**3 lb combat robot with a vertical spinning weapon**

**Who and why**
- For a driver who enters 3 lb (beetleweight) events and fights several three-minute matches a day.
- It wins by getting under opponents of its own weight and throwing them with the weapon.

**Goals**
- Ready to fight, it weighs no more than the class limit of 1,361 g.
- The weapon stores at least 200 J at full speed.
- It drives at 2.5 m/s or more, and still drives upside down with the weapon clear of the floor.
- One charge lasts a three-minute match at a mean draw of 200 W.

**Loads**
- 3 kN of recoil on the weapon from a hit, pressing it towards the floor.
- A 150 N shove on either side, the front or the rear.
- The battery must stay put under the shock of that recoil.

**Must fit**
- The driver's carrying case: 250 mm wide, 220 mm long, 120 mm high.
- The team's chargers, which take four-cell, 14.8 V lithium packs.
- Arena floors of steel plate, with seams that stand up to 1 mm proud.

**Event rules**
- One switch, reached from outside, cuts all power.
- A lamp shows that power is on.
- The weapon can be locked outside the arena.
- Loss of radio signal stops every motor.

**Pit work**
- The battery comes out for charging without disturbing anything else.
- A worn or bent weapon can be taken out as a unit.

**Making**
- Two robots a year, plus spares.
- The maker is a small model-engineering workshop. Nothing that needs a mould or die is possible at this number.
- The shop has no fibre laminate and no flexible printing filament.

**Design reasoning**

## What the match asks for

Mass rules everything: 1,361 g has to hold weapon, drive, battery and armour. The weapon must carry 3 kN downwards. If the whole robot takes that shock, it sees 3,000 / 1.361 = 2,200 m/s², so a 100 g battery pushes on its box with 220 N. Three minutes at 200 W take 10 Wh; a 14.8 V, 850 mAh pack holds 12.6 Wh.

## Main choices

| Question | Chosen | Rejected, and why |
|---|---|---|
| Rotor | One-toothed plate, 89 mm swing | Two-toothed 60 mm drum. At 17,000 rpm (283 turns a second) and 3.25 m/s, an opponent enters 11.5 mm between hits of one tooth, but 5.7 mm with two. The drum's tip runs at 53 m/s, the blade's at 79. |
| Weapon drive | Motor behind, belt | Rotor on the motor itself. 3 kN at a 5 mm lever puts about 2,400 MPa into a 4 mm motor shaft. |
| Rotor bearings | In the hub, on a fixed shaft | In the side plates. These are 6 mm thick, and the needle bearings are 12 mm long. |
| Wheels | Two, at the rear | Four. Another pair of gearmotors and wheels adds about 160 g. |
| Upside down | Horns on the weapon's supports | Taller tyres. With both at the rear, the front would still drop until the blade met the floor. |

## The weapon stack

Two uprights stand 54 mm apart. An 8 mm shoulder screw passes through both and clamps a hardened race, 10 mm by 52 mm, between two hardened washers. This stack spaces and squares the uprights, so the rotor's 0.4 mm end float comes from machined lengths and not from a print.

The recoil splits almost evenly over two HK1012 needle bearings:

- **Bearings:** 6.95 kN static rating against 1.52 kN is a factor of 4.6. Their limit in oil is 20,800 rpm; a full 16.8 V pack gives 19,300.
- **Shaft:** 1.5 kN at 13.5 mm, from needle centre to the upright's middle, over 50 mm³ gives about 400 MPa. A 12.9 screw yields near 1,080.
- **Floor:** a nylon skid sits under each upright's foot, with its screw's head flush, so recoil goes down the plate and the screw to the floor and not through the printed chassis. 1.5 kN over the screw's 5 mm² gives 300 MPa; even class 8.8 yields at 640.

I estimate 11 kN for a dead stop from full speed. The same sum then gives about 1,480 MPa, so the shaft may bend. This stays open: a 10 mm one would see about 760, but needs larger bearings.

## A belt that may slip

The motor turns 1,480 × 14.8 = 21,900 rpm unloaded, and 1.29:1 brings the rotor to 17,000. At 31 A the rotor gets 0.23 N m. The belt's teeth engage the motor pulley but run on a smooth rotor pulley, which slips at a hit and spares the motor.

Slipping needs the right tension. At 39 m/s the belt's own mass takes 0.0196 × 39.4² = 30 N. Driving takes a difference of 0.23 / 0.0222 = 10 N between the spans. I set about 45 N a span. A full pack's speed takes 39 N of it, so test the pull there, and tighten the belt if it slips. The motor sits in slots, and a jack screw pushes it down, 0.5 mm a turn.

## Driving either way up

Each 24 mm gearmotor gives 2,100 × 14.8 / 27 = 1,150 rpm, or 3.25 m/s on 54 mm tyres. About 45% of the weight rests on the tyres. At a friction of 1 they slip at 0.08 N m each; the motors are rated at 0.34. The gearbox's own bearing carries the wheel, and a printed mount steadies the rear of the gearbox.

Upside down, the robot stands on horn tips and tyres, and the blade clears the floor by 9.7 mm. A level rear lid would hit the floor before the tyres did. So the rear deck falls 14 degrees, and its rear edge clears by 0.9 mm.

## Getting underneath

Two hinged wedgelets fall by their own weight until their lips touch the floor. The lips reach 11 mm ahead of the tooth's circle along the body, so an opponent whose edge clears the lip's 1.4 mm is lifted first; a lower one calls for a keener lip. A bevel under each lip, 3 mm by 1.2 mm, rides over 1 mm seams. A tail in a chassis pocket stops the swing at 10 degrees each way.

## Shell and battery

The printed chassis stands between aluminium plates, 1.5 mm thick at the rear lid and 1.2 mm elsewhere. At 1.5 mm, the bottom plate alone would gain 18 g. The pack lies in its own box between the gearmotors, with foam on all six faces. The motor mounts' end plates close the box and prop its 6 mm rear wall.

Side guards sweep out ahead of the wheels and run on beside them as a rail. The rail is recessed beside the hub, which leaves 6.3 mm between them.

## Materials and processes

With two robots a year, most shapes come from a print file, a cutting file or a lathe. None needs a mould, die or flexible filament; the board's laminate is bought in.

| Pieces | Material | Process, and what it asks |
|---|---|---|
| Chassis, bulkhead, guards, motor mounts, wedgelets | PA12 | Powder printed; hollows stay open so that powder falls out |
| Lids, bottom plate | 7075-T6, 1.2 mm; rear lid 1.5 mm | Laser cut; flat, with plain holes |
| Uprights | 7075-T6, 6 mm | Laser cut, then drilled, reamed and tapped |
| Blade | Wear steel 450 HB, 12 mm | Laser cut; bore and screw holes machined |
| Spinner hub | 7075-T6 | Turned, ears milled |
| Spinner pulley | PA6 | Turned, notches milled |
| Skids | PA6 | Turned |
| Race | 100Cr6 | Turned, hardened, ground |
| Face washers | Spring steel | Laser cut |
| Motor pulley | 6061-T6 | Turned, 36 grooves machined |
| Wheel hubs, washers | 6061-T6 | Turned; laser cut |
| Power board | FR4 | Etched by a board maker, heavy copper |
| Battery, wall and end pads | Foam | Laser cut |

Motors, controllers, battery, belt, tyres, needle bearings, bronze and thrust washers, shaft and fasteners are bought.

## Power and wires

The battery plugs into a small board, and its plus side runs through a 40 A fuse and a screw switch, which a hexagon key reaches through the front lid. The lamp shows through another hole. Three controllers and the receiver plug in from above. Wires cross the robot in a trough on the wall behind the weapon, away from the belt. None passes through a moving joint.

## Building and pit work

1. Melt in the inserts. Bolt up the rotor and check its balance.
2. Stack rotor, belt and uprights on the shaft, fit the motor and stretch the belt on the bench.
3. Lower the weapon into the chassis and screw it from the side bays.
4. Fit gearmotors with their mounts, then bottom plate, bulkhead and skids.
5. Fit the electronics, wheels, guards and wedgelets, and close the front lid.
6. Lay in the battery and close the rear lid.

The battery comes out under the rear lid's eight screws. The weapon comes out upwards, but first guards, front lid, bulkhead, the uprights' two skids and side screws come off: 23 screws, and the weapon motor's plug.

## Check against the brief

| Target | Verdict |
|---|---|
| 1,361 g | To be tested: estimated 1,359 g, a margin smaller than the sheets' tolerance, and the board's regulator and resistor aren't modelled yet. Deeper hollows in the guards must save a few grams |
| 200 J | To be tested: estimated 225 J |
| 2.5 m/s | Met: 3.25 m/s unloaded, and 2.8 at the controllers' 12.8 V cut-off; slipping tyres take under a tenth of the peak torque |
| Drives upside down, weapon clear | To be tested under the robot's weight: the blade clears by 9.7 mm on new tyres, but once wear and squash take about 0.7 mm off their radius, the rear lid's screws drag. Fit new ones at 53 mm across, or sooner if the screws touch; if they touch on new ones, the deck must fall more steeply |
| Three minutes at 200 W | Met while the pack keeps 80% of its capacity: 12.6 Wh for 10 |
| 3 kN recoil | Met by calculation in bearings and shaft, also for a hit at the blade's edge, which puts 2.1 of its 6.95 kN on one bearing and about 490 of 1,080 MPa into the shaft; uprights, hub and blade are still to be worked out |
| 150 N shove | Guards and rear wall met: PA12 bears about 45 MPa, the rear wall sees 11 at most, and a guard pushed at its rail's end 150 × 29 / 175 = 25; wedgelet lips to be tested |
| Battery held at 220 N | To be tested; a 1.2 mm rear lid would come close to yield. At 1.5 mm it sees (1.2 / 1.5)² = 0.64 of that stress, for 6 g more and 0.3 mm less clearance upside down |
| Case 250 × 220 × 120 mm | Met: 223 × 193 × 108 mm |
| 14.8 V packs | Met |
| 1 mm seams | Met at a crawl by calculation, to be tested at speed: nose down by 1.4°, the lips' bevels and the skids rise 1.1 mm, the skids at 14°. They carry 7.3 N, and with a friction of 0.3 on steel they need 7.3 × tan (14° + 17°) = 4.4 N; the tyres pull 6 N. Bare screw heads would meet a seam at about 50° and stick: 7.3 × tan 50° = 8.7 N, even without friction |
| Switch, lamp, lock, signal loss | Met: key hole, lamp, controllers that stop driving without signal; the weapon has no brake, so time its run-down. Lock open: uprights and blade have holes for a 5 mm pin, which isn't in the model yet |
| Battery out alone | Met |
| Weapon out as a unit | Met, slowly |

Weak spots, open unless a cure is named:

- Sintered nylon takes a shove but may break under a weapon's hit, so guards are spares, like the shaft; the driver has yet to say whether that will do.
- Motors and leads suit bursts, not steady peak current; their heat is untested. Measure it, and the battery's, in a three-minute run at 200 W in a closed test box before the first match, and lower the controllers' current limits if a motor, a lead or the battery passes its rated temperature.
- Upside down, the tooth strikes downwards. It is raked both ways, so a reversing weapon controller would cure this.
- The switch's leads are soldered to the board, which saves 6 g but ties the two together. With a plug like the battery's, swapping both would reverse the supply, and reversed controllers can catch fire.

design.py (build123d, millimetres) builds the pieces and their assembly, and ends with product, the parts list, where each made piece names the folder of its shop programs. Its other words: bodies: what moves as one, the first standing still; joins: how the copies of a body hold; joints: a tree, each at 0 in the pose drawn; holds_by: the pair that keeps a setting, or hand, or load; lifted: off the floor for this move; flexible: thin and springy; stops: copies that meet at the end of a range; couples: gears, screws, belts and cables; rolls: how it runs on the floor; cables: drawn only; order: each copy with the way it comes from, and how far; show: about six seconds of the product at work; along: threaded on before the wire is fixed; in_place: wound, tied or threaded where it sits; yearly: how many are made in a year; spec: the ratings, loads, sizes and flows of such a product; drives: what moves each axis; tools: tool points with their payload; unit: two parts of one bought reducer or screw. Part 1 of 3:

FILE: design.py
"""A 3 lb combat robot with two rear wheels, a belt-driven vertical spinner and two hinged wedgelets.

Sizes are in the body's frame: x across (+x is the robot's left, the belt side), y to the rear from the top of the brow,
z up from the underside of the bottom plate. STANCE sets that frame on the floor, a little nose down.
"""
import math

from build123d import *


SIDES = (1, -1)  # left, right

# Fasteners
M2_5_CLEAR = 2.9
M3, M3_CORE, M3_CLEAR = 3, 2.5, 3.4
M3_SINK = 6.8  # countersink for ISO 10642 M3
M4, M4_CLEAR = 4, 4.5
BUTTON = {2.5: (4.7, 1.5, 1.5), 3: (5.7, 1.65, 2), 4: (7.6, 2.2, 2.5)}  # ISO 7380: head diameter, head height, key
LOCK_NUT = {3: (5.5, 2.4, 4), 6: (10, 5.2, 7)}  # nylon insert: across flats, height of the hexagon, height
M3_WASHER, M6_WASHER = (3.2, 7, 0.5), (6.4, 12, 1.6)  # ISO 7089
INSERT_D, INSERT_L = 4, 4  # M3 heat-set insert
INSERT_DEPTH = 5.5
BOSS_D, BOSS_L = 7.6, 7
PUSH_FIT = 0.3  # of a bought part in a printed bore
EDGE_BREAK = 0.4

# Body
PLATE, REAR_LID = 1.2, 1.5  # the rear lid is thicker, as it holds the battery down
BODY_HALF, BODY_HEIGHT = 76, 51
BODY_TOP = BODY_HEIGHT - PLATE
FRONT_Y, BROW_Z = -17.5, 41  # the front face, and the crease where the brow starts
SEAM_Y = 78  # where the rear deck starts to fall
DECK_SLOPE, DECK_LENGTH = 14, 50
REAR_Y = SEAM_Y + DECK_LENGTH * math.cos(math.radians(DECK_SLOPE))
REAR_Z = BODY_TOP - DECK_LENGTH * math.sin(math.radians(DECK_SLOPE))
DECK = Pos(0, SEAM_Y, BODY_TOP) * Rot(-DECK_SLOPE, 0, 0)  # the rear lid's underside
WALL = 4
REAR_WALL, REAR_WALL_HALF = 6, 40  # thicker behind the battery
WELL_END, CROSS_WALL = 79.5, 3  # the wall between the weapon well and the battery
WELL_WALL, WELL_PAD_D = 2.8, 11  # the well's side walls have the full thickness under the screws only
WELL_PLAY, WELL_LEAD_IN = 0.1, 0.6  # at each side of the weapon
TROUGH_Y = 72.5  # the cross wall's top leans out over the belt, and the wires cross in it
TROUGH_OUTSIDE = [(WELL_END, 31.5), (TROUGH_Y, 40.5), (TROUGH_Y, BODY_TOP)]
TROUGH = [(74.5, BODY_TOP), (74.5, 41), (77, 38), (81, 38), (81, BODY_TOP)]
BAY_FRONT = [(-10, 0), (-5.5, 8), (-4, 15), (-8.5, 27), (-13.5, 35), (-13.5, 39), (2, 47), (2, BODY_TOP + 1)]  # inside of the front wall
MOTOR_GAP = (42, TROUGH_Y, 8.5)  # y from, y to and floor of the gap for the weapon motor's screws and leads
SILL = 5  # the wall under that gap is thicker
SIDE_WINDOW, SIDE_WINDOW_R = ((32, 9.5), (69.5, 40)), 4  # behind each guard; through the left one a driver reaches the motor's screws

# Lids and bottom plate
EDGE_X = 72  # the row of screws over each side wall
MOUNT_X = 56.5  # the screws of the motor mounts
LID_FRONT = 0.5
LID_HOLE = 3.5
SKID_Y = -10  # the skids sit under the front screws; this far forward the tyres carry 45% of the weight
SKID_T, SKID_LAND, SKID_RISE, SKID_SLOPE = 1.65, 7.4, 1.2, 15  # round the flat land a cone rises, so that they ride over seams in the floor
LID_ROWS = (6, 73.5)
BULKHEAD_LID_SCREW = (-3.5, 55)
FRONT_LID_SCREWS = [(s * EDGE_X, y) for s in SIDES for y in LID_ROWS]
SPARE_SCREWS = [(s * EDGE_X, 39.5) for s in SIDES]
LAMP_AT, SWITCH_AT = (39.5, 36), (-67, 21.5)
KEY_HOLE = 4.2
FRONT_LID_HOLES = [(25.5, 74), (-25.5, 74), (24, 56), (30, 47.5)]
NOTCH_Y, NOTCH_PLAY, NOTCH_CORNER = 43, 0.5, 1.6
BELT_NOTCH_W, BELT_NOTCH_Y = 12, 57
DECK_SCREWS = [(s * EDGE_X, y) for s in SIDES for y in (9, 44)]  # along the deck
MOUNT_TOP_SCREWS = (21, 33.5)
DECK_HOLES = [(24, 45.5), (-24, 45.5), (0, 37)]
FLOOR_SCREWS = [(s * x, y) for s in SIDES for x, y in ((EDGE_X, SKID_Y), (EDGE_X, 60), (EDGE_X, 121), (REAR_WALL_HALF, 122.5), (16, WELL_END - 1))]
PLATE_CORNER = 1

# Wheels
WHEEL_Y, WHEEL_Z = 104, 22.5
TYRE_D, TYRE_W, TYRE_BORE = 54, 18.5, 12
WHEEL_HUB_X = BODY_HALF + 0.7
WHEEL_FLANGE_D, WHEEL_FLANGE_T = 22, 1
WHEEL_BARREL_D, WHEEL_HUB_L, WHEEL_CORE = 14, 23.5, (10, 8)  # its outer end is counterbored
WASHER_T, WASHER_BORE = 1.5, 14.3
CLIP_Z = WHEEL_FLANGE_T + TYRE_W + WASHER_T
CLIP_GROOVE_D, CLIP_GROOVE_W = 13.4, 1.1  # DIN 471 14 x 1
SET_SCREW_Z = 10
KNURL_Z = (3, 18)  # the tyre is stretched over this knurl, which carries its torque

# Gearmotors and their mounts
GEARBOX_D, GEARBOX_L, GEARMOTOR_L = 24, 25, 36
GEARBOX_PILOT_D, GEARBOX_PILOT_L = 12, 1.5
GEARBOX_PCD = 18  # 4 x M3
AXLE_D, AXLE_L, AXLE_FLAT, AXLE_WAY_D = 6, 24, 2.5, 8
GEAR_RATIO = 27
GEARBOX_X = BODY_HALF - WALL
GEARMOTOR_LEAD_X = GEARBOX_X - GEARBOX_L + 1.5
MOUNT_W, MOUNT_WALL, MOUNT_FOOT = 9, 2.5, 26
MOUNT_FLOOR_SCREWS = (WHEEL_Y - 9, WHEEL_Y + 9)
HOOD_D, HOOD_WALL = 28, 1.2
HOOD_VENTS, HOOD_VENT, HOOD_VENT_X = 10, (9, 2), 40  # slots narrower than the main leads
GEARMOTOR_LEAD_Z, LEAD_SLOT = 28, 5.5  # the slot is open to the mount's mouth, so that the motor goes in with its leads on
END_PLATE, END_PLATE_H = 2, 34.5

# Spinner
SPIN_Y, SPIN_Z = -7, 57.5
BLADE_ANGLE = 1.5
BLADE_T = 12
BLADE_R, TOOTH_HALF_ANGLE = 44.5, 21.5
BLADE_FLANK = [(-37, 12), (-6, 16), (0, 22.5), (6.5, 17.8)]  # hook root, waist, ear round a screw, root of the counterweight
BLADE_FLANK_RADII = [1.5, 4, 4.7, 3]
WEIGHT_CORNER, WEIGHT_BACK = (18.5, 32), 33.5
TOOTH_WINDOW = [(-37, 5), (-18, 8)]
WEIGHT_WINDOW = [(16, 4), (25, 15), (28, 6)]  # it brings the blade's centre of mass onto the axis
BLADE_WINDOW_R = 2.5
BLADE_BORE = 20
# Blade and pulley have six holes, so that the blade can be turned over. The hub's four ears and screws stand in opposite pairs:
# every piece of the rotor is balanced in its own plane
HUB_PCD, HOLE_ANGLES, HUB_ANGLES = 32, range(30, 360, 60), (30, 90, 210, 270)
HUB_FLANGE_T, HUB_EAR_R, HUB_VALLEY_R, HUB_NOSE_R = 13, 3.8, 12, 13
HUB_BOSS_D, HUB_BOSS_L = 22, 4
HUB_SLEEVE_D = BLADE_BORE - 0.03
SHAFT_D, SHAFT_L = 8, 65  # ISO 7379 8 x 65, M6
RACE_D, RACE_BORE, RACE_CHAMFER = 10, 8.02, 0.2  # 60 HRC, ground to h6; the shaft clamps it between the uprights, which it spaces and squares
NEEDLE_OD, NEEDLE_L, NEEDLE_SUNK = 14, 12, 0.3  # HK1012, 6.95 kN static and 20,800 rpm in oil
NEEDLE_SEAT = NEEDLE_OD - 0.03  # R6, as a drawn cup wants it in light alloy
OIL_ROOM_D, OIL_PLUG, OIL_PLUG_L, OIL_ANGLE, OIL_Z = 12.5, 2.5, 5, 330, -8.5  # the room between the cups is oiled before each match
OIL_DOG_D, OIL_DOG_L = 1.5, 1.25  # ISO 4028 M2.5
OIL_TAPPED, OIL_CORE_D, OIL_DRILLED, OIL_WAY_D = 4.3, 2.05, 5, 1  # the plug's dog seats on the drill's cone, round the oil way
DRILL_SLOPE = math.tan(math.radians(90 - 118 / 2))
OIL_SEAT = OIL_DRILLED + (OIL_CORE_D - OIL_DOG_D) / 2 * DRILL_SLOPE
# At each end a bronze washer floats between two hardened ones, and shuts the needles in. The outer one, AS0821, is clamped with the race
THRUST_D, THRUST_WASHER_T, FACE_WASHER_BORE = 21, 1, RACE_D + 0.2
BRONZE_D, BRONZE_T = 20, 2
THRUST_T = 2 * THRUST_WASHER_T + BRONZE_T
END_FLOAT = 0.4
HUB_FRONT = -BLADE_T / 2 - HUB_FLANGE_T - HUB_BOSS_L
HUB_END = -HUB_FRONT - END_FLOAT
PULLEY_D, PULLEY_FLANGE_D, PULLEY_FLANGE_T = 41.3, 47, 1.5  # smooth, so that the belt slips at a hit
PULLEY_GROOVE_W, PULLEY_LEAD = 10, 0.5
PULLEY_W = PULLEY_GROOVE_W + 2 * (PULLEY_FLANGE_T + PULLEY_LEAD)
PULLEY_BOSS_D, PULLEY_L = 39, 19  # its end, behind the upright, leaves room for a blade of thick plate and for the nylon to swell
PULLEY_RECESS_D, PULLEY_RECESS = 22, 4
PULLEY_NOTCH_W, PULLEY_SEAT = 7.5, PULLEY_W
PULLEY_CORE_D, PULLEY_CORE_PCD = 5, 30.5  # six holes that lighten it
HUB_SCREW_L = 45

# Uprights
UPRIGHT_T = 6
UPRIGHT_IN = -HUB_FRONT + THRUST_T
UPRIGHT_OUT = UPRIGHT_IN + UPRIGHT_T
RACE_L = 2 * (UPRIGHT_IN - THRUST_WASHER_T)
WELL_HALF = UPRIGHT_OUT + WELL_PLAY
BAY_X = WELL_HALF + WELL_WALL
NOSE_R = 19
HORN, HORN_R, HORN_LEAN = (16, 100.5), 5.5, 8
THROAT_R, THROAT_ANGLE, TOE_ANGLE = 27.5, 218.5, -51
NECK, NECK_R = (17, 67), 6
SHOULDER = (42, 52.5)  # where the back dives under the lid
HORN_WINDOW, HORN_WINDOW_RADII = [(15.5, 100.5), (-14, 70.5), (10.5, 66)], [1.5, 3, 3]
LOCK_HOLE, LOCK_D = (23.5, 56), 5.2  # for the weapon lock: a 5 mm clevis pin with a clip, through both uprights and the tooth's window
RAIL_WINDOWS, RAIL_WINDOW_R, SCREW_EYE_D = [((-9.5, 7), (4.5, 42)), ((10.5, 6), (33, 49))], 5, 8.5  # opposite corners
FOOT_END, STOP_T, STOP_Z = 39, 4, (30, 46)  # the uprights' rear ends bear on stops in the well
UPRIGHT_SCREWS = [(7.5, 19), (7.5, 34), (34.5, 20)]  # M4, from the side bays
ACCESS_D = 8.5
FOOT_SCREWS = [(s * (UPRIGHT_IN + UPRIGHT_T / 2), SKID_Y) for s in SIDES]  # a skid's screw in each upright's foot takes a hit's recoil straight to the floor
FOOT_HOLE = (SKID_Y, PLATE, UPRIGHT_T / 2)  # its mouth, on the upright
FOOT_THREAD, FOOT_DRILLED = 5.3, 6.8
SHAFT_LEAD_IN = 0.3
SHAFT_END = UPRIGHT_OUT - SHAFT_L  # the shoulder ends within the plain upright, so that the nut clamps the whole stack

# Bulkhead
BULKHEAD_X, BULKHEAD_Y, BULKHEAD_T, BULKHEAD_ARM = (-13, 6.5), 37.5, 2.5, 6
BULKHEAD_FACE = [(BULKHEAD_Y, PLATE), (BULKHEAD_Y, 36), (NOTCH_Y, BODY_TOP)]
BULKHEAD_FLOOR_SCREWS = [(x, BULKHEAD_Y + BULKHEAD_T / 2) for x in (-8.5, 2)]

# Belt and weapon motor
BELT_PITCH, BELT_TEETH, BELT_W = 3, 90, 9  # HTD 270-3M-9
BELT_STRETCH = 1.0025  # about 45 N a span: 30 N for its own mass at 39 m/s, and the rest to pass 0.23 N m by friction
BELT_BACK, BELT_LAND = 0.8, 0.38  # outside and inside the pitch line
BELT_TOOTH = [(0.3, 1.15), (0.65, 0.9), (0.85, 0.35), (1.1, 0)]
BELT_X = BLADE_T / 2 + PULLEY_W / 2
BELT_FALL = 26.7
MOTOR_TEETH = 36
SPIN_PITCH_R = PULLEY_D / 2 + BELT_TOOTH[0][1] + BELT_LAND
MOTOR_PITCH_R = MOTOR_TEETH * BELT_PITCH / math.tau
BELT_RUNS = BELT_PITCH * BELT_TEETH * BELT_STRETCH - math.pi * (SPIN_PITCH_R + MOTOR_PITCH_R)
BELT_CENTRES = (BELT_RUNS + math.sqrt(BELT_RUNS**2 - 8 * (SPIN_PITCH_R - MOTOR_PITCH_R) ** 2)) / 4
MOTOR_Y = SPIN_Y + BELT_CENTRES * math.cos(math.radians(BELT_FALL))
MOTOR_Z = SPIN_Z - BELT_CENTRES * math.sin(math.radians(BELT_FALL))
MOTOR_D, MOTOR_L, MOTOR_BASE_T, MOTOR_STATOR_D = 28, 33.5, 5, 23
MOTOR_HOLES = [(0, 9.5), (0, -9.5), (8, 0), (-8, 0)]  # 4 x M3 at 19 and 16
# The motor's screws slide in upright slots, and a jack screw pushes the top one down: a turn of it opens the centres by 0.2 mm.
TENSION_TRAVEL, JACK_L, JACK_BOSS_W, JACK_TOP = 5, 10, 8, 44.5
JACK_TIP = MOTOR_Z + MOTOR_HOLES[0][1] + M3 / 2
ARM_END, ARM_FLAT, ARM_BOTTOM, ARM_ROOT, ARM_SHOULDER = 71.5, (18, 31), 7.5, 12, 39  # the motor upright's arm
ARM_WINDOW, ARM_WINDOW_R = [(FOOT_END, 18), (45.5, 16.5), (45.5, 30), (53.5, 34), (53.5, 39.5), (FOOT_END, 45.5)], 2
BELL_PCD, BELL_TOP_T = 13, 4  # 4 x M2.5
MOTOR_SHAFT_D, VENT_PCD = 4, 19
CUP_D, CUP_END_T, CUP_TEETH_W, CUP_VENT_D, CUP_SHAFT_HOLE = 30, 2, 11, 5.5, 4.5
CUP_MOUTH = UPRIGHT_IN - BELT_X - CUP_TEETH_W / 2
GROOVE_R, GROOVE_DEPTH, TOOTH_TIP_R = 0.9, 1.28, 0.3  # HTD 3M
MOTOR_TIP_R = MOTOR_PITCH_R - BELT_LAND
GROOVE_PCD = 2 * (MOTOR_TIP_R - GROOVE_DEPTH + GROOVE_R)

# Wedgelets
PIVOT_Y, PIVOT_Z = -27.5, 17.5
PIVOT_BORE = 6.5  # for an M6 bolt; its nut is only finger-tight, with threadlocker, so that the lugs don't pinch the tongue
WEDGE_W = 40
WEDGE_X = BODY_HALF - WEDGE_W / 2
LUG_T, LUG_PLAY = 5, 0.5
LUG = [(FRONT_Y, 33), (-33.5, 22), (-33.5, 10), (FRONT_Y, PLATE)]
LUG_RADII = [0, 1.5, 6, 0]
RELIEF_R = 17
LIP_Y, LIP_T, RAMP_ANGLE, RAMP_L, CREST_R = -62.5, 1.5, 32, 45, 1
LIP_BEVEL = (3, 1.2)  # under the lip, so that it rides over seams in the floor
CHEEK = [(-35, 25), (-35.8, 11), (-32, 0)]  # the cheeks' rear edge clears the lugs
WEDGE_HOLE_D = 4.8
WEDGE_HOLES = [(s * x, y) for s in SIDES for x, y in ((16, -50), (8.7, -35))]
WEDGE_SWING = 10
WEDGE_HOLLOW, WEDGE_HOLLOW_HALF = [(-51, -1), (-51, 4.5), (-40.5, 11), (-24, 11), (-31, -1)], 11.5
TAIL_W, TAIL_R, TAIL_ANGLES = 22, 20, (-19, -33)  # the tail stops the wedgelet both ways
TAIL_PLAY = 0.5
TAIL_ROOTS = [(7, TAIL_ANGLES[0]), (10, -70), (RELIEF_R - 1.5, TAIL_ANGLES[1])]  # radius and angle from the pivot
HEEL, WEDGE_BACK, WEDGE_BACK_R = (PIVOT_Y + 2, 1.7), [(12, -40), (9, 10)], 4

# Guards
GUARD_T, GUARD_TOP = 9, 49
GUARD_OUT = 111.5
GUARD_FRONT, GUARD_CORNER_Y, GUARD_BLOCK_Y, GUARD_REAR = 2, 64.5, 71.5, 120
GUARD_KNEE_Y, GUARD_SWEEP_R, GUARD_NOSE_R, GUARD_CORNER_R, RAIL_END_R = 43, 26, 6, 2, 4
RAIL_TOP = (42.5, 39)  # at the block, at the rear end
GUARD_SCREWS = [(y, z) for y in (14, 27) for z in (11.5, 42.5)]
GUARD_CBORE_D, GUARD_CBORE = 6.5, 5
GUARD_SKIN, HOLLOW_KNEE_Y, HOLLOW_SWEEP_R, HOLLOW_END = 3, 45, 22, (104.5, 63.5)
GUARD_POCKET, GUARD_SCREW_LAND = 5.5, 5
RAIL_ROOT_R, RAIL_RECESS, RAIL_RECESS_T = 4, ((91, 5), (116, 34.5)), 4  # the recess keeps a bent rail off the wheel's hub

# Battery box
VOLTS = 14.8
BATTERY, BATTERY_LEAD_Y = (60, 30, 31), -8.5
BOX_Y = (WELL_END + CROSS_WALL, REAR_Y - REAR_WALL)
# Closed-cell foam lies on all six faces of the pack, and is squeezed by about a fifth.
WALL_PAD, END_PAD, PAD_FITTED, PAD_CORNER = (58, 28, 5), (28, 28, 3), 0.8, 2
BOX_HALF = BATTERY[0] / 2 + PAD_FITTED * END_PAD[2]
BATTERY_Y, BATTERY_Z = sum(BOX_Y) / 2, PLATE + PAD_FITTED * WALL_PAD[2]
LID_PAD_Y, LID_PAD_W, LID_PAD_SQUEEZE = (10, 37), 20, 1.5  # along the deck

# Connectors: ways, pitch, width, thickness; height of the socket, the plug's depth in it and height over it; the pins' hole in a board
CONNECTORS = {"XT60": (2, 7.2, 15.6, 8, 16, 7.5, 8, 4.5), "XT30": (2, 5, 10.2, 5.2, 10.5, 5, 6, 1.8), "MR30": (3, 3.5, 11.8, 5.2, 9, 5, 5, 0), "PH": (2, 2, 5.9, 4.5, 6, 4.5, 2, 0),
              "PH3": (3, 2, 7.9, 4.5, 6, 4.5, 2, 0)}
SHROUD, SOCKET_PIN_L = 0.6, 3.4

# Electrics
BOARD, BOARD_AT, BOARD_Z, BOARD_CORNER = (28, 56, 1.6), (-53.5, 60), 6.5, 2
BOARD_TOP = BOARD_Z + BOARD[2]
BOARD_SCREWS, BOARD_HOLE = [(2.5, -23), (2.5, 12)], 3.2
BOARD_RIB, BOARD_RIB_W, BOARD_LEDGE = 3.2, 6, 2  # the ribs rise to ledges under the board's long edges, which take the push of a plug
SWITCH_PADS = [(BOARD_AT[0] + x, BOARD_AT[1] - 9.5) for x in (-8.8, -1.6)]  # the switch's leads are soldered here: a plug could be swapped with the battery's
# Sockets on the board: kind, place, and the way from the first pin to the second
SOCKETS = {"battery": ("XT60", (-5.2, 22.5), 0),
           "weapon": ("XT30", (10, 18.5), 90), "left drive": ("XT30", (10, 6), 90), "right drive": ("XT30", (-7, -20), 0),
           "lamp": ("PH", (10, -3.5), 90), "receiver": ("PH3", (10, -22.5), 90)}
RECEIVER_WAYS = (0, 2)  # plus and minus; the middle way is empty, so that the lamp's narrower plug finds no circuit in this socket
FUSE, FUSE_BLADE, FUSE_PITCH = (12.3, 19.1, 5.1), (6.5, 5.2, 0.64), 9.3  # ISO 8820-3 type C
FUSE_HOLDER, FUSE_AT = (10, 20, 6), (-9.3, 6.5)  # it stands on the board
HOLDER_PINS = [(1.2, 4.6, 2), (1.2, -4.6, 2), (0, 0, 2.4)]  # x, y and hole of its two pins and its peg
SWITCH, SWITCH_Z, SWITCH_HOLES, SWITCH_TAB = (10, 18, 6.5), 28, 6.3, (3.5, 3)
SHELF_T, SHELF_PILOT = 6, 1.7
LAMP_Z, LAMP_HOLDER_D, LAMP_HOLDER_L, LAMP_SEAT_D, LAMP_LEAD_HOLE = BODY_TOP - 6, 7, 7.5, 4.2, 3.3  # for a 3 mm LED
# The controllers lie on the bottom plate, which cools them. Each has a socket on its phase pads, and its supply pads at the other end.
WEAPON_ESC, WEAPON_ESC_AT, WEAPON_ESC_PADS = (17, 35, 7), (50, 28.5), 14
DRIVE_ESC, DRIVE_ESC_PADS, DRIVE_ESC_Y = (25, 13, 5), 8, {1: 78.5, -1: 5.5}
DRIVE_ESC_X = GEARMOTOR_LEAD_X + DRIVE_ESC_PADS
RECEIVER, RECEIVER_AT, AERIAL_AT, AERIAL_L = (16, 26, 7), (-52.5, 22), (-6, 1), 31
SERVO_PLUG, SERVO_PITCH, SERVO_Y, SERVO_SEAT = (2.4, 7.6, 14), 2.54, 8.5, 3

# The robot stands on its tyres and on the skids under the front row of screws.
SKID = (SKID_Y - SKID_LAND / 2, -SKID_T)
NOSE_DOWN = math.asin(TYRE_D / 2 / math.dist((WHEEL_Y, WHEEL_Z), SKID)) - math.atan2(WHEEL_Z - SKID[1], WHEEL_Y - SKID[0])
RIDE_HEIGHT = TYRE_D / 2 - WHEEL_Y * math.sin(NOSE_DOWN) - WHEEL_Z * math.cos(NOSE_DOWN)
STANCE = Pos(0, 0, RIDE_HEIGHT) * Rot(math.degrees(NOSE_DOWN), 0, 0)
LIP_Z = -(RIDE_HEIGHT + (LIP_Y + LIP_BEVEL[0]) * math.sin(NOSE_DOWN)) / math.cos(NOSE_DOWN)

UP = (Align.CENTER, Align.CENTER, Align.MIN)
DOWN = (Align.CENTER, Align.CENTER, Align.MAX)


def polar(centre, r, angle):
    return centre[0] + r * math.cos(math.radians(angle)), centre[1] + r * math.sin(math.radians(angle))


def ring(d, count, first):
    return [polar((0, 0), d / 2, first + k * 360 / count) for k in range(count)]


def across(x, y, z, side=1):
    """A place whose z axis points across the robot, to that side."""
    return Pos(x, y, z) * Rot(0, 90 * side, 0)


def profile(points, radii=()):
    """A polygon, its corners rounded by the radii given."""
    with BuildSketch(mode=Mode.PRIVATE) as sketch:
        with BuildLine():
            Polyline(*points, close=True)
        make_face()
        for point, r in zip(points, radii):
            if r:
                fillet(sketch.vertices().sort_by_distance((*point, 0))[0], r)
    return sketch.sketch


def window(corners, r):
    """A rounded rectangle between two opposite corners."""
    (x0, y0), (x1, y1) = corners
    return profile([(x0, y0), (x1, y0), (x1, y1), (x0, y1)], [r] * 4)


def block(x, y, z):
    """A box between two values on each axis."""
    return Solid.make_box(*(abs(b - a) for a, b in (x, y, z)), Plane((min(x), min(y), min(z))))


def lead_in(d):
    """The chamfer at the mouth of a bore that runs down from z = 0."""
    return Solid.make_cone(d / 2, d / 2 + EDGE_BREAK, EDGE_BREAK, Plane.XY.offset(-EDGE_BREAK))


FLIP = Rot(180, 0, 0)
# The mouths of the heat-set inserts, z pointing out of the hole
LID_SEATS = [Pos(x, y, BODY_TOP) for x, y in FRONT_LID_SCREWS]
DECK_SEATS = [DECK * Pos(x, y) for x, y in DECK_SCREWS]
FLOOR_SEATS = [Pos(x, y, PLATE) * FLIP for x, y in FLOOR_SCREWS]
GUARD_SEATS = [across(s * BODY_HALF, y, z, s) for s in SIDES for y, z in GUARD_SCREWS]
BOARD_SEATS = [Pos(BOARD_AT[0] + x, BOARD_AT[1] + y, BOARD_Z) for x, y in BOARD_SCREWS]
FOOT_SEATS = [Pos(x, y, PLATE) * FLIP for x, y in FOOT_SCREWS]  # tapped, with no insert
SKID_SEATS = [seat for seat in FLOOR_SEATS if seat.position.Y < 0] + FOOT_SEATS
BULKHEAD_LID_SEAT = Pos(*BULKHEAD_LID_SCREW, BODY_TOP)
BULKHEAD_FLOOR_SEATS = [Pos(x, y, PLATE) * FLIP for x, y in BULKHEAD_FLOOR_SCREWS]
MOUNT_TOP_SEATS = [DECK * Pos(s * MOUNT_X, y) for s in SIDES for y in MOUNT_TOP_SCREWS]
MOUNT_FLOOR_SEATS = [Pos(s * MOUNT_X, y, PLATE) * FLIP for s in SIDES for y in MOUNT_FLOOR_SCREWS]
GEARBOX_SEATS = [across(s * BODY_HALF, WHEEL_Y, WHEEL_Z, s) * Pos(x, y) for s in SIDES for x, y in ring(GEARBOX_PCD, 4, 45)]
UPRIGHT_SEATS = [across(s * (WELL_HALF + WALL), y, z, s) for s in SIDES for y, z in UPRIGHT_SCREWS]
MOTOR_SLOTS = [(MOTOR_Y + y, MOTOR_Z + z) for y, z in MOTOR_HOLES]
SWITCH_SCREWS = [(SWITCH_AT[0], SWITCH_AT[1] + s * SWITCH_HOLES) for s in SIDES]
RECEIVER_PLACE = Pos(*RECEIVER_AT, PLATE) * Rot(0, 0, -90)
# The feet of the sockets: on the board, then on the weapon controller and the two drive controllers
BOARD_SOCKETS = {name: (kind, Pos(*BOARD_AT, BOARD_TOP) * Pos(place) * Rot(0, 0, angle)) for name, (kind, place, angle) in SOCKETS.items()}
PHASE_SOCKETS = [Pos(*WEAPON_ESC_AT, PLATE + WEAPON_ESC[2]) * Pos(0, WEAPON_ESC_PADS),
                 *[Pos(s * GEARMOTOR_LEAD_X, DRIVE_ESC_Y[s], PLATE + DRIVE_ESC[2]) * Rot(0, 0, 90) for s in SIDES]]


def pins(kind):
    """Where a connector's pins lie along its width."""
    ways, pitch = CONNECTORS[kind][:2]
    return [(k - (ways - 1) / 2) * pitch for k in range(ways)]


# ---------------------------------------------------------------- printed pieces

def make_chassis():
    """The frame between the plates."""
    pivot = (PIVOT_Y, PIVOT_Z)
    with BuildPart() as chassis:
        with BuildSketch(Plane.YZ):
            add(profile([(FRONT_Y, PLATE), (REAR_Y, PLATE), (REAR_Y, REAR_Z), (SEAM_Y, BODY_TOP), (0, BODY_TOP), (FRONT_Y, BROW_Z)]))
        extrude(amount=BODY_HALF, both=True)
        # one room for the side bays and the battery, round the walls of the weapon well
        with BuildPart(mode=Mode.SUBTRACT):
            with BuildSketch(Plane.YZ):
                add(profile([*BAY_FRONT, (REAR_Y - WALL, BODY_TOP + 1), (REAR_Y - WALL, 0)]))
            extrude(amount=BODY_HALF - WALL, both=True)
            add(block((-BAY_X, BAY_X), (FRONT_Y, BOX_Y[0]), (0, BODY_HEIGHT)), mode=Mode.SUBTRACT)
            add(block((-REAR_WALL_HALF, REAR_WALL_HALF), (BOX_Y[1], REAR_Y), (0, BODY_HEIGHT)), mode=Mode.SUBTRACT)
        # the well with its lead-in, and the trough behind it
        with BuildSketch(Plane.YZ):
            add(profile([(FRONT_Y, 0), (WELL_END, 0), *TROUGH_OUTSIDE, (FRONT_Y, BODY_TOP)]))
        extrude(amount=WELL_HALF, both=True, mode=Mode.SUBTRACT)
        with BuildSketch(Plane.XZ.offset(-LID_FRONT)):
            with Locations((0, BODY_TOP)):
                Trapezoid(2 * (WELL_HALF + WELL_LEAD_IN), WELL_LEAD_IN, 45, rotation=180, align=(Align.CENTER, Align.MIN))
        extrude(amount=LID_FRONT - TROUGH_Y, mode=Mode.SUBTRACT)
        with BuildSketch(Plane.YZ):
            add(profile(TROUGH))
        extrude(amount=BAY_X, both=True, mode=Mode.SUBTRACT)
        add(block((WELL_HALF, BAY_X), MOTOR_GAP[:2], (MOTOR_GAP[2], BODY_TOP)), mode=Mode.SUBTRACT)
        add(block((WELL_HALF, WELL_HALF + SILL), (FOOT_END, BOX_Y[0]), (PLATE, MOTOR_GAP[2])))
        # the uprights' stops, and the pads under their screws
        add(block((-WELL_HALF, -UPRIGHT_IN), (FOOT_END, FOOT_END + STOP_T), STOP_Z))
        add(block((UPRIGHT_IN, WELL_HALF), (ARM_END, WELL_END), ARM_FLAT))
        with Locations(*UPRIGHT_SEATS):
            Cylinder(WELL_PAD_D / 2, WALL, align=DOWN)
        spare = [Pos(x, y, BODY_TOP) for x, y in SPARE_SCREWS]
        with Locations(*LID_SEATS, *spare, *DECK_SEATS, *FLOOR_SEATS, *GUARD_SEATS):
            Cylinder(BOSS_D / 2, BOSS_L, align=DOWN)
        for s in SIDES:
            # lugs, the relief for the wedgelet's tongue, and the pocket for its tail
            for x in (WEDGE_X - WEDGE_W / 2, BODY_HALF - LUG_T):
                with BuildSketch(Plane.YZ.offset(s * x)):
                    add(profile(LUG, LUG_RADII))
                extrude(amount=LUG_T, dir=(s, 0, 0))
            with BuildSketch(Plane.YZ.offset(s * WEDGE_X)):
                with Locations(pivot):
                    Circle(RELIEF_R)
            extrude(amount=WEDGE_W / 2 - LUG_T, both=True, mode=Mode.SUBTRACT)
            with BuildSketch(Plane.YZ.offset(s * WEDGE_X)):
                with BuildLine():
                    end = CenterArc(pivot, TAIL_R + TAIL_PLAY, TAIL_ANGLES[1] - WEDGE_SWING, TAIL_ANGLES[0] - TAIL_ANGLES[1] + 2 * WEDGE_SWING)
                    Polyline(end @ 1, pivot, end @ 0)
                make_face()
            extrude(amount=TAIL_W / 2 + LUG_PLAY + TAIL_PLAY, both=True, mode=Mode.SUBTRACT)
            with BuildSketch(Plane.YZ.offset(s * BODY_HALF)):
                add(window(SIDE_WINDOW, SIDE_WINDOW_R))
            extrude(amount=WALL, dir=(-s, 0, 0), mode=Mode.SUBTRACT)
        with Locations(across(0, *pivot)):
            Cylinder(PIVOT_BORE / 2, 2 * BODY_HALF, mode=Mode.SUBTRACT)
        # the board's two ribs, the switch's shelf and the lamp's holder
        for seat in BOARD_SEATS:
            rib = [seat.position.Y + s * BOARD_RIB_W / 2 for s in SIDES]
            add(block((WALL - BODY_HALF, -BAY_X), rib, (PLATE, BOARD_Z)))
            add(block([BOARD_AT[0] + s * (BOARD[0] / 2 - BOARD_LEDGE) for s in SIDES], rib, (PLATE + BOARD_RIB, BOARD_Z)), mode=Mode.SUBTRACT)
        with Locations(*BOARD_SEATS):
            Cylinder(BOSS_D / 2, BOARD_Z - PLATE, align=DOWN)
        with Locations((*SWITCH_AT, SWITCH_Z)):
            Box(SWITCH[0], SWITCH[1], SHELF_T, align=DOWN)
        add(block((WELL_HALF + WELL_LEAD_IN, LAMP_AT[0]), [LAMP_AT[1] + s * LAMP_SEAT_D / 2 for s in SIDES], (BODY_TOP - LAMP_HOLDER_L, BODY_TOP)))
        with Locations((*LAMP_AT, BODY_TOP)):
            Cylinder(LAMP_HOLDER_D / 2, LAMP_HOLDER_L, align=DOWN)
            CounterBoreHole(LAMP_LEAD_HOLE / 2, LAMP_SEAT_D / 2, BODY_TOP - LAMP_Z, LAMP_HOLDER_L)
        # holes
        with Locations(*LID_SEATS, *spare, *DECK_SEATS, *FLOOR_SEATS, *GUARD_SEATS):
            Cylinder(INSERT_D / 2, INSERT_DEPTH, align=DOWN, mode=Mode.SUBTRACT)
        with Locations(*BOARD_SEATS):
            Cylinder(INSERT_D / 2, BOARD_Z, align=DOWN, mode=Mode.SUBTRACT)
        with Locations(*[(x, y, SWITCH_Z) for x, y in SWITCH_SCREWS]):
            Cylinder(SHELF_PILOT / 2, SHELF_T, align=DOWN, mode=Mode.SUBTRACT)
        with Locations(*UPRIGHT_SEATS):
            Cylinder(M4_CLEAR / 2, WALL, align=DOWN, mode=Mode.SUBTRACT)
        with Locations(*[across(s * BODY_HALF, y, z, s) for s in SIDES for y, z in UPRIGHT_SCREWS]):
            Cylinder(ACCESS_D / 2, WALL, align=DOWN, mode=Mode.SUBTRACT)  # for the driver; the guards cover them
        with Locations(*[across(s * GEARBOX_X, WHEEL_Y, WHEEL_Z, -s) for s in SIDES]):
            Cylinder((GEARBOX_PILOT_D + PUSH_FIT) / 2, GEARBOX_PILOT_L + PUSH_FIT, align=DOWN, mode=Mode.SUBTRACT)
            add(lead_in(GEARBOX_PILOT_D + PUSH_FIT), mode=Mode.SUBTRACT)
            Cylinder(AXLE_WAY_D / 2, WALL, align=DOWN, mode=Mode.SUBTRACT)
        with Locations(*GEARBOX_SEATS):
            Cylinder(M3_CLEAR / 2, WALL, align=DOWN, mode=Mode.SUBTRACT)
            Cone(M3_CLEAR / 2, M3_SINK / 2, (M3_SINK - M3_CLEAR) / 2, align=DOWN, mode=Mode.SUBTRACT)
    return chassis.part


def make_bulkhead():
    """Stands between blade and motor and props the lid. It ends short of the belt, and lifts out to free the weapon."""
    with BuildPart() as bulkhead:
        with BuildSketch(Plane.YZ.offset(BULKHEAD_X[0])):
            add(profile([*BULKHEAD_FACE, *[(y + BULKHEAD_T, z) for y, z in BULKHEAD_FACE[::-1]]]))
        extrude(amount=BULKHEAD_X[1] - BULKHEAD_X[0], dir=(1, 0, 0))
        add(block([BULKHEAD_LID_SCREW[0] + s * BULKHEAD_ARM / 2 for s in SIDES], (NOTCH_Y, BULKHEAD_LID_SCREW[1]), (BODY_TOP - BOSS_L, BODY_TOP)))
        with Locations(BULKHEAD_LID_SEAT, *BULKHEAD_FLOOR_SEATS):
            Cylinder(BOSS_D / 2 - 0.1, BOSS_L, align=DOWN)
            Cylinder(INSERT_D / 2, INSERT_DEPTH, align=DOWN, mode=Mode.SUBTRACT)
    return bulkhead.part


def make_wedgelet():
    """Built about the middle of its width."""
    pivot, lip_top = (PIVOT_Y, PIVOT_Z), (LIP_Y, LIP_Z + LIP_T)
    crest, tongue = polar(lip_top, RAMP_L, RAMP_ANGLE), WEDGE_W / 2 - LUG_T - LUG_PLAY
    with BuildPart() as wedgelet:
        with BuildSketch(Plane.YZ):
            add(profile([(LIP_Y + LIP_BEVEL[0], LIP_Z), HEEL, *[polar(pivot, *p) for p in WEDGE_BACK], crest, lip_top, (LIP_Y, LIP_Z + LIP_BEVEL[1])], [0, *[WEDGE_BACK_R] * 3, CREST_R]))
        extrude(amount=WEDGE_W / 2, both=True)
        for s in SIDES:
            with BuildSketch(Plane.YZ.offset(s * tongue)):
                add(profile([*CHEEK, (0, 0), (0, crest[1] + 1), (CHEEK[0][0], crest[1] + 1)]))
            extrude(amount=2 * LUG_T, dir=(s, 0, 0), mode=Mode.SUBTRACT)
        with BuildSketch(Plane.YZ):
            with BuildLine():
                end = CenterArc(pivot, TAIL_R, TAIL_ANGLES[1], TAIL_ANGLES[0] - TAIL_ANGLES[1])
                Polyline(end @ 1, *[polar(pivot, *p) for p in TAIL_ROOTS], end @ 0)
            make_face()
        extrude(amount=TAIL_W / 2, both=True)
        with BuildSketch(Plane.YZ):
            add(profile(WEDGE_HOLLOW))
        extrude(amount=WEDGE_HOLLOW_HALF, both=True, mode=Mode.SUBTRACT)
        with Locations(across(0, *pivot)):
            Cylinder(PIVOT_BORE / 2, WEDGE_W, mode=Mode.SUBTRACT)
        with Locations(*[(x, y, -1) for x, y in WEDGE_HOLES]):
            Cylinder(WEDGE_HOLE_D / 2, crest[1], align=UP, mode=Mode.SUBTRACT)  # for add-on plates
    return wedgelet.part


def make_left_guard():
    """A flange that sweeps out to a block, and a lower rail that runs past the tyre."""
    flange, rail = BODY_HALF + GUARD_T, GUARD_OUT - GUARD_T
    with BuildPart() as guard:
        with BuildSketch():
            add(profile([(BODY_HALF, GUARD_FRONT), (flange, GUARD_FRONT), (flange, GUARD_KNEE_Y), (GUARD_OUT, GUARD_CORNER_Y), (GUARD_OUT, GUARD_BLOCK_Y), (BODY_HALF, GUARD_BLOCK_Y)],
                        [0, GUARD_NOSE_R, GUARD_SWEEP_R, GUARD_CORNER_R]))
        extrude(amount=GUARD_TOP)
        with BuildSketch(Plane.YZ.offset(rail)):
            add(profile([(GUARD_BLOCK_Y, 0), (GUARD_REAR, 0), (GUARD_REAR, RAIL_TOP[1]), (GUARD_BLOCK_Y, RAIL_TOP[0])], [0, RAIL_END_R, RAIL_END_R]))
        extrude(amount=GUARD_T, dir=(1, 0, 0))
        with BuildSketch():  # the rail's root
            with Locations((rail, GUARD_BLOCK_Y)):
                Rectangle(RAIL_ROOT_R, RAIL_ROOT_R, align=(Align.MAX, Align.MIN))
            with Locations((rail - RAIL_ROOT_R, GUARD_BLOCK_Y + RAIL_ROOT_R)):
                Circle(RAIL_ROOT_R, mode=Mode.SUBTRACT)
        extrude(amount=RAIL_TOP[0] - 1)
        with BuildSketch(Plane.YZ.offset(rail)):
            add(window(RAIL_RECESS, RAIL_END_R))
        extrude(amount=RAIL_RECESS_T, dir=(1, 0, 0), mode=Mode.SUBTRACT)
        # hollows in the block, and in the flange behind and between its screws
        back, floor = GUARD_BLOCK_Y - GUARD_SKIN, BODY_HALF + GUARD_POCKET
        (_, low), (y, high) = GUARD_SCREWS[0], GUARD_SCREWS[-1]
        with BuildSketch(Plane.XY.offset(GUARD_SKIN)):
            add(profile([(BODY_HALF, y + GUARD_SCREW_LAND), (floor, y + GUARD_SCREW_LAND), (floor, HOLLOW_KNEE_Y), HOLLOW_END, (HOLLOW_END[0], back), (BODY_HALF, back)],
                        [0, GUARD_CORNER_R, HOLLOW_SWEEP_R, GUARD_CORNER_R, GUARD_CORNER_R]))
        extrude(amount=GUARD_TOP - 2 * GUARD_SKIN, dir=(0, 0, 1), mode=Mode.SUBTRACT)
        with BuildSketch(Plane.YZ.offset(BODY_HALF)):
            add(window(((GUARD_FRONT + GUARD_NOSE_R, low + GUARD_SCREW_LAND), (GUARD_KNEE_Y, high - GUARD_SCREW_LAND)), GUARD_CORNER_R))
        extrude(amount=GUARD_POCKET, dir=(1, 0, 0), mode=Mode.SUBTRACT)
        with Locations(*[across(flange, y, z) for y, z in GUARD_SCREWS]):
            CounterBoreHole(M3_CLEAR / 2, GUARD_CBORE_D / 2, GUARD_CBORE, GUARD_T)
    return guard.part


def make_right_guard():
    return mirror(make_left_guard(), Plane.YZ)


def make_left_motor_mount():
    """Steadies the gearbox between both plates. Its slotted hood keeps the wires off the bell; its end plate shuts the battery box and props the rear wall."""
    inner = MOUNT_X - MOUNT_W / 2
    top = [tuple((DECK * Pos(0, y)).position)[1:] for y in (MOUNT_TOP_SCREWS[1] + MOUNT_W / 2, MOUNT_TOP_SCREWS[0] - MOUNT_W / 2)]
    with BuildPart() as mount:
        with BuildSketch(Plane.YZ.offset(inner)):
            add(profile([(WHEEL_Y - MOUNT_FOOT / 2, PLATE), (WHEEL_Y + MOUNT_FOOT / 2, PLATE), (WHEEL_Y + MOUNT_FOOT / 2, WHEEL_Z), *top, (WHEEL_Y - MOUNT_FOOT / 2, WHEEL_Z + 5)]))
            with Locations((WHEEL_Y, WHEEL_Z)):
                Circle(GEARBOX_D / 2 + MOUNT_WALL)
        extrude(amount=MOUNT_W, dir=(1, 0, 0))
        with Locations(across(inner, WHEEL_Y, WHEEL_Z)):
            Cylinder(HOOD_D / 2, inner - BOX_HALF - END_PLATE, align=DOWN)
            Cylinder(HOOD_D / 2 - HOOD_WALL, inner - BOX_HALF - END_PLATE, align=DOWN, mode=Mode.SUBTRACT)
            Cylinder((GEARBOX_D + PUSH_FIT) / 2, MOUNT_W, align=UP, mode=Mode.SUBTRACT)
        with BuildSketch(Plane.YZ.offset(BOX_HALF)):
            add(window(((BOX_Y[0] + PUSH_FIT, PLATE), (BOX_Y[1] - PUSH_FIT, PLATE + END_PLATE_H)), PAD_CORNER))
        extrude(amount=END_PLATE, dir=(1, 0, 0))
        with Locations(across(inner + MOUNT_W, WHEEL_Y, WHEEL_Z)):
            add(lead_in(GEARBOX_D + PUSH_FIT), mode=Mode.SUBTRACT)
        with Locations(across(HOOD_VENT_X, WHEEL_Y, WHEEL_Z)):
            with PolarLocations(HOOD_D / 2, HOOD_VENTS):
                Box(3 * HOOD_WALL, *HOOD_VENT[::-1], mode=Mode.SUBTRACT)
        add(block((GEARMOTOR_LEAD_X - LEAD_SLOT / 2, inner + MOUNT_W), (BOX_Y[0], WHEEL_Y), [GEARMOTOR_LEAD_Z + s * LEAD_SLOT / 2 for s in SIDES]), mode=Mode.SUBTRACT)
        with Locations(*MOUNT_TOP_SEATS[:2], *MOUNT_FLOOR_SEATS[:2]):
            Cylinder(INSERT_D / 2, INSERT_DEPTH, align=DOWN, mode=Mode.SUBTRACT)
    return mount.part


def make_right_motor_mount():
    return mirror(make_left_motor_mount(), Plane.YZ)


# ---------------------------------------------------------------- plates

FRONT_LID_CUT = [*FRONT_LID_SCREWS, BULKHEAD_LID_SCREW, *SPARE_SCREWS, *FRONT_LID_HOLES, LAMP_AT]
REAR_LID_CUT = [*DECK_SCREWS, *[(s * MOUNT_X, y) for s in SIDES for y in MOUNT_TOP_SCREWS], *DECK_HOLES]
BOTTOM_CUT = [*FLOOR_SCREWS, *FOOT_SCREWS, *BULKHEAD_FLOOR_SCREWS, *[(s * MOUNT_X, y) for s in SIDES for y in MOUNT_FLOOR_SCREWS]]


def make_front_lid():
    w, n, (b0, b1) = BODY_HALF, UPRIGHT_OUT + NOTCH_PLAY, (BELT_X - BELT_NOTCH_W / 2, BELT_X + BELT_NOTCH_W / 2)
    with BuildPart() as lid:
        with BuildSketch():
            add(profile([(-n, NOTCH_Y), (b0, NOTCH_Y), (b0, BELT_NOTCH_Y), (b1, BELT_NOTCH_Y), (b1, NOTCH_Y), (n, NOTCH_Y),
                         (n, LID_FRONT), (w, LID_FRONT), (w, SEAM_Y), (-w, SEAM_Y), (-w, LID_FRONT), (-n, LID_FRONT)], [NOTCH_CORNER] * 6))
            with Locations(*FRONT_LID_CUT):
                Circle(LID_HOLE / 2, mode=Mode.SUBTRACT)
            with Locations(SWITCH_AT):
                Circle(KEY_HOLE / 2, mode=Mode.SUBTRACT)
        extrude(amount=PLATE, dir=(0, 0, 1))
    return lid.part


def make_rear_lid():
    with BuildPart() as lid:
        with BuildSketch():
            Rectangle(2 * BODY_HALF, DECK_LENGTH, align=(Align.CENTER, Align.MIN))
            with Locations(*REAR_LID_CUT):
                Circle(LID_HOLE / 2, mode=Mode.SUBTRACT)
        extrude(amount=REAR_LID)
    return lid.part

def make_bottom_plate():
    with BuildPart() as plate:
        with BuildSketch():
            with Locations((0, FRONT_Y)):
                RectangleRounded(2 * BODY_HALF, REAR_Y - FRONT_Y, PLATE_CORNER, align=(Align.CENTER, Align.MIN))
            with Locations(*BOTTOM_CUT):
                Circle(LID_HOLE / 2, mode=Mode.SUBTRACT)
        extrude(amount=PLATE)
    return plate.part


def upright_blank(tail, *windows):
    """The outline of an upright with its windows; tail is its rear end under the lid."""
    axis = (SPIN_Y, SPIN_Z)
    slope = math.degrees(math.atan2(HORN[1] - SPIN_Z, HORN[0] - SPIN_Y) + math.acos((NOSE_R - HORN_R) / math.dist(HORN, axis)))
    throat = polar(axis, NOSE_R + THROAT_R, THROAT_ANGLE)
    toe = polar(throat, THROAT_R, TOE_ANGLE)
    with BuildSketch(mode=Mode.PRIVATE) as blank:
        with BuildLine():
            horn = CenterArc(HORN, HORN_R, -HORN_LEAN, slope + HORN_LEAN)
            nose = CenterArc(axis, NOSE_R, slope, THROAT_ANGLE - slope)
            Line(horn @ 1, nose @ 0)
            CenterArc(throat, THROAT_R, TOE_ANGLE, THROAT_ANGLE - 180 - TOE_ANGLE)
            Polyline(toe, (toe[0], PLATE), (FOOT_END, PLATE), *tail, (SHOULDER[0], BODY_TOP), SHOULDER, NECK, horn @ 0)
        make_face()
        fillet(blank.vertices().sort_by_distance((*NECK, 0))[0], NECK_R)
        for cut in (profile(HORN_WINDOW, HORN_WINDOW_RADII), *[window(corners, RAIL_WINDOW_R) for corners in RAIL_WINDOWS], *windows):
            add(cut, mode=Mode.SUBTRACT)
        with Locations(*UPRIGHT_SCREWS):
            Circle(SCREW_EYE_D / 2)
    return blank.sketch


def motor_blank():
    front, rear = MOTOR_Y - JACK_BOSS_W / 2, MOTOR_Y + JACK_BOSS_W / 2
    arm = [(FOOT_END, ARM_ROOT), (front, ARM_BOTTOM), (rear, ARM_BOTTOM), *[(ARM_END, z) for z in ARM_FLAT], (rear, ARM_SHOULDER), (rear, JACK_TOP), (front, JACK_TOP)]
    return upright_blank(arm, profile(ARM_WINDOW, [ARM_WINDOW_R] * len(ARM_WINDOW)))


def plain_blank():
    return upright_blank([(FOOT_END, BODY_TOP - SHOULDER[0] + FOOT_END)])


def upright(blank):
    """What both uprights have. The shaft enters each reamed bore from the top face."""
    with BuildPart(mode=Mode.PRIVATE) as plate:
        extrude(blank, amount=UPRIGHT_T, dir=(0, 0, 1))
        with Locations((SPIN_Y, SPIN_Z, UPRIGHT_T)):
            CounterSinkHole(SHAFT_D / 2, SHAFT_D / 2 + SHAFT_LEAD_IN, counter_sink_angle=90)
        with Locations(LOCK_HOLE):
            Hole(LOCK_D / 2)
        with Locations(*UPRIGHT_SCREWS):
            Hole(M4 / 2)
        with Locations(Pos(FOOT_HOLE) * Rot(-90, 0, 0)):
            Cylinder(M3 / 2, FOOT_THREAD, align=UP, mode=Mode.SUBTRACT)
            Cylinder(M3_CORE / 2, FOOT_DRILLED, align=UP, mode=Mode.SUBTRACT)
    return plate.part


JACK_HOLE, JACK_DEPTH = (MOTOR_Y, JACK_TOP, UPRIGHT_T / 2), JACK_TOP - JACK_TIP  # its mouth, on the upright


def make_motor_upright():
    """The belt-side upright, outer face up."""
    with BuildPart() as plate:
        add(upright(motor_blank()))
        with BuildSketch():
            with Locations(*MOTOR_SLOTS):
                SlotCenterToCenter(TENSION_TRAVEL, M3_CLEAR, rotation=90)
        extrude(amount=UPRIGHT_T, mode=Mode.SUBTRACT)
        with Locations(Pos(JACK_HOLE) * Rot(-90, 0, 0)):
            Cylinder(M3 / 2, JACK_DEPTH, align=DOWN, mode=Mode.SUBTRACT)
    return plate.part


def make_plain_upright():
    """The other upright, inner face up."""
    with BuildPart() as plate:
        add(upright(plain_blank()))
    return plate.part


# ---------------------------------------------------------------- spinner; its axis is z, and the tooth points to -x

BLADE_HOLES = [polar((0, 0), HUB_PCD / 2, angle) for angle in HOLE_ANGLES]
HUB_HOLES = [polar((0, 0), HUB_PCD / 2, angle) for angle in HUB_ANGLES]
PULLEY_CORES = ring(PULLEY_CORE_PCD, len(HOLE_ANGLES), 0)
OIL_HOLE = Rot(0, 0, OIL_ANGLE) * Pos(HUB_NOSE_R, 0, OIL_Z) * Rot(0, 90, 0)  # its mouth, z pointing out of the hub


def blade_blank():
    tip = polar((0, 0), BLADE_R, 180 - TOOTH_HALF_ANGLE)
    with BuildSketch(mode=Mode.PRIVATE) as blank:
        with BuildLine():
            for s in SIDES:
                Polyline(*[(x, s * y) for x, y in (tip, *BLADE_FLANK, WEIGHT_CORNER)])
            ThreePointArc(tip, (-BLADE_R, 0), (tip[0], -tip[1]))
            ThreePointArc(WEIGHT_CORNER, (WEIGHT_BACK, 0), (WEIGHT_CORNER[0], -WEIGHT_CORNER[1]))
        make_face()
        for (x, y), r in zip(BLADE_FLANK, BLADE_FLANK_RADII):
            fillet([blank.vertices().sort_by_distance((x, s * y, 0))[0] for s in SIDES], r)
        for half in (TOOTH_WINDOW, WEIGHT_WINDOW):
            add(profile([*half, *[(x, -y) for x, y in half[::-1]]], [BLADE_WINDOW_R] * 2 * len(half)), mode=Mode.SUBTRACT)
    return blank.sketch


def make_blade():
    """One tooth, raked at both ends so that the blade can be turned over, and a fan-shaped counterweight."""
    with BuildPart() as blade:
        extrude(blade_blank(), amount=BLADE_T, dir=(0, 0, 1))
        with Locations(Pos(0, 0, BLADE_T), FLIP):  # either mouth clears the radius at the hub's shoulder
            CounterSinkHole(BLADE_BORE / 2, BLADE_BORE / 2 + EDGE_BREAK, counter_sink_angle=90)
        with Locations(*BLADE_HOLES):
            Hole(M3_CLEAR / 2)
    return blade.part


def hub_lobes():
    """Two pairs of ears, a hollow within each pair, and a round nose between the pairs."""
    lean, reach = math.degrees(math.acos((HUB_NOSE_R - HUB_EAR_R) / (HUB_PCD / 2))), HUB_EAR_R + HUB_VALLEY_R
    with BuildSketch(mode=Mode.PRIVATE) as lobes:
        with BuildLine():
            for first, second in (HUB_ANGLES[:2], HUB_ANGLES[2:]):
                ear, next_ear = [Vector(polar((0, 0), HUB_PCD / 2, angle)) for angle in (first, second)]
                middle = (ear + next_ear) / 2
                hollow = middle + middle.normalized() * math.sqrt(reach**2 - (middle - ear).length ** 2)
                end, resume = [e + (hollow - e) * (HUB_EAR_R / reach) for e in (ear, next_ear)]
                start, last = polar(tuple(ear), HUB_EAR_R, first - lean), polar(tuple(next_ear), HUB_EAR_R, second + lean)
                Line(polar((0, 0), HUB_NOSE_R, first - lean), start)
                ThreePointArc(start, polar(tuple(ear), HUB_EAR_R, first), end)
                ThreePointArc(end, hollow - middle.normalized() * HUB_VALLEY_R, resume)
                ThreePointArc(resume, polar(tuple(next_ear), HUB_EAR_R, second), last)
                nose = CenterArc((0, 0), HUB_NOSE_R, second + lean, 180 - (second - first) - 2 * lean)
                Line(last, nose @ 0)
        make_face()
    return lobes.sketch


def make_spinner_hub():
    """A needle cup is pressed to a shoulder in each end; blade and pulley sit on its sleeve. z = 0 is the blade's middle."""
    with BuildPart() as hub:
        with Locations((0, 0, HUB_FRONT)):
            Cylinder(HUB_BOSS_D / 2, HUB_BOSS_L, align=UP)
            Cylinder(HUB_SLEEVE_D / 2, HUB_END - HUB_FRONT, align=UP)
        with BuildSketch(Plane.XY.offset(-BLADE_T / 2)):
            add(hub_lobes())
            with Locations(*HUB_HOLES):
                Circle(M3_CLEAR / 2, mode=Mode.SUBTRACT)
        extrude(amount=HUB_FLANGE_T, dir=(0, 0, -1))
        Hole(OIL_ROOM_D / 2)
        with Locations(Pos(0, 0, HUB_END), Pos(0, 0, HUB_FRONT) * FLIP):
            Cylinder(NEEDLE_SEAT / 2, NEEDLE_SUNK + NEEDLE_L, align=DOWN, mode=Mode.SUBTRACT)
        ends = hub.edges().group_by(Axis.Z)
        chamfer(ends[0] + ends[-1], EDGE_BREAK)
        with Locations(OIL_HOLE):
            Cylinder(OIL_PLUG / 2, OIL_TAPPED, align=DOWN, mode=Mode.SUBTRACT)
            Cylinder(OIL_CORE_D / 2, OIL_DRILLED, align=DOWN, mode=Mode.SUBTRACT)
            Cylinder(OIL_WAY_D / 2, HUB_NOSE_R, align=DOWN, mode=Mode.SUBTRACT)
        with Locations(OIL_HOLE * Pos(0, 0, -OIL_DRILLED)):
            Cone(OIL_WAY_D / 2, OIL_CORE_D / 2, (OIL_CORE_D - OIL_WAY_D) / 2 * DRILL_SLOPE, align=DOWN, mode=Mode.SUBTRACT)
    return hub.part


def make_spinner_pulley():
    """z = 0 lies on the blade. The boss is notched for the screws' heads, and sunk for the thrust washers."""
    r, f, t, g = PULLEY_D / 2, PULLEY_FLANGE_D / 2, PULLEY_FLANGE_T, PULLEY_FLANGE_T + PULLEY_LEAD
    bore, recess, floor = BLADE_BORE / 2, PULLEY_RECESS_D / 2, PULLEY_L - PULLEY_RECESS
    with BuildPart() as pulley:
        with BuildSketch(Plane.XZ):
            add(profile([(bore, 0), (f, 0), (f, t), (r, g), (r, PULLEY_W - g), (f, PULLEY_W - t), (f, PULLEY_W), (PULLEY_BOSS_D / 2, PULLEY_W),
                         (PULLEY_BOSS_D / 2, PULLEY_L), (recess, PULLEY_L), (recess, floor), (bore, floor)]))
        revolve(axis=Axis.Z)
        with BuildSketch(Plane.XY.offset(PULLEY_SEAT)):
            with Locations(*[Rot(0, 0, angle) * Pos(HUB_PCD / 2 + PULLEY_NOTCH_W / 2, 0) for angle in HOLE_ANGLES]):
                SlotCenterToCenter(PULLEY_NOTCH_W, PULLEY_NOTCH_W)
        extrude(amount=PULLEY_L, mode=Mode.SUBTRACT)
        with Locations(*BLADE_HOLES):
            Hole(M3_CLEAR / 2)
        with Locations(*PULLEY_CORES):
            Hole(PULLEY_CORE_D / 2)
    return pulley.part


def make_race():
    """The needles' inner raceway."""
    with BuildPart() as race:
        Cylinder(RACE_D / 2, RACE_L)
        Hole(RACE_BORE / 2)
        chamfer(race.edges().filter_by(GeomType.CIRCLE), RACE_CHAMFER)
    return race.part


def make_face_washer():
    """It lies on the hub's end."""
    with BuildPart() as washer:
        Cylinder(THRUST_D / 2, THRUST_WASHER_T, align=UP)
        Hole(FACE_WASHER_BORE / 2)
    return washer.part


def pulley_teeth():
    """Round grooves in the tip circle, their mouths rounded."""
    with BuildSketch(mode=Mode.PRIVATE) as teeth:
        Circle(MOTOR_TIP_R)
        with PolarLocations(GROOVE_PCD / 2, MOTOR_TEETH):
            Circle(GROOVE_R, mode=Mode.SUBTRACT)
        fillet([v for v in teeth.vertices() if math.hypot(v.X, v.Y) > MOTOR_TIP_R - 0.01], TOOTH_TIP_R)
    return teeth.sketch


def make_motor_pulley():
    """A vented cup with 36 HTD 3M teeth, centred by its H7 bore on the weapon motor's bell; z = 0 is the motor's mounting face."""
    with BuildPart() as pulley:
        with BuildSketch(Plane.XY.offset(CUP_MOUTH)):
            add(pulley_teeth())
        extrude(amount=CUP_TEETH_W)
        with Locations((0, 0, CUP_MOUTH)):
            Cylinder(CUP_D / 2, MOTOR_L + CUP_END_T - CUP_MOUTH, align=UP)
            Cylinder(MOTOR_D / 2, MOTOR_L - CUP_MOUTH, align=UP, mode=Mode.SUBTRACT)
            add(FLIP * lead_in(MOTOR_D), mode=Mode.SUBTRACT)
        with BuildSketch(Plane.XY.offset(MOTOR_L)):
            Circle(CUP_SHAFT_HOLE / 2)
            with Locations(*ring(BELL_PCD, 4, 0)):
                Circle(M2_5_CLEAR / 2)
            with Locations(*ring(VENT_PCD, 4, 45)):
                Circle(CUP_VENT_D / 2)
        extrude(amount=CUP_END_T, mode=Mode.SUBTRACT)
    return pulley.part
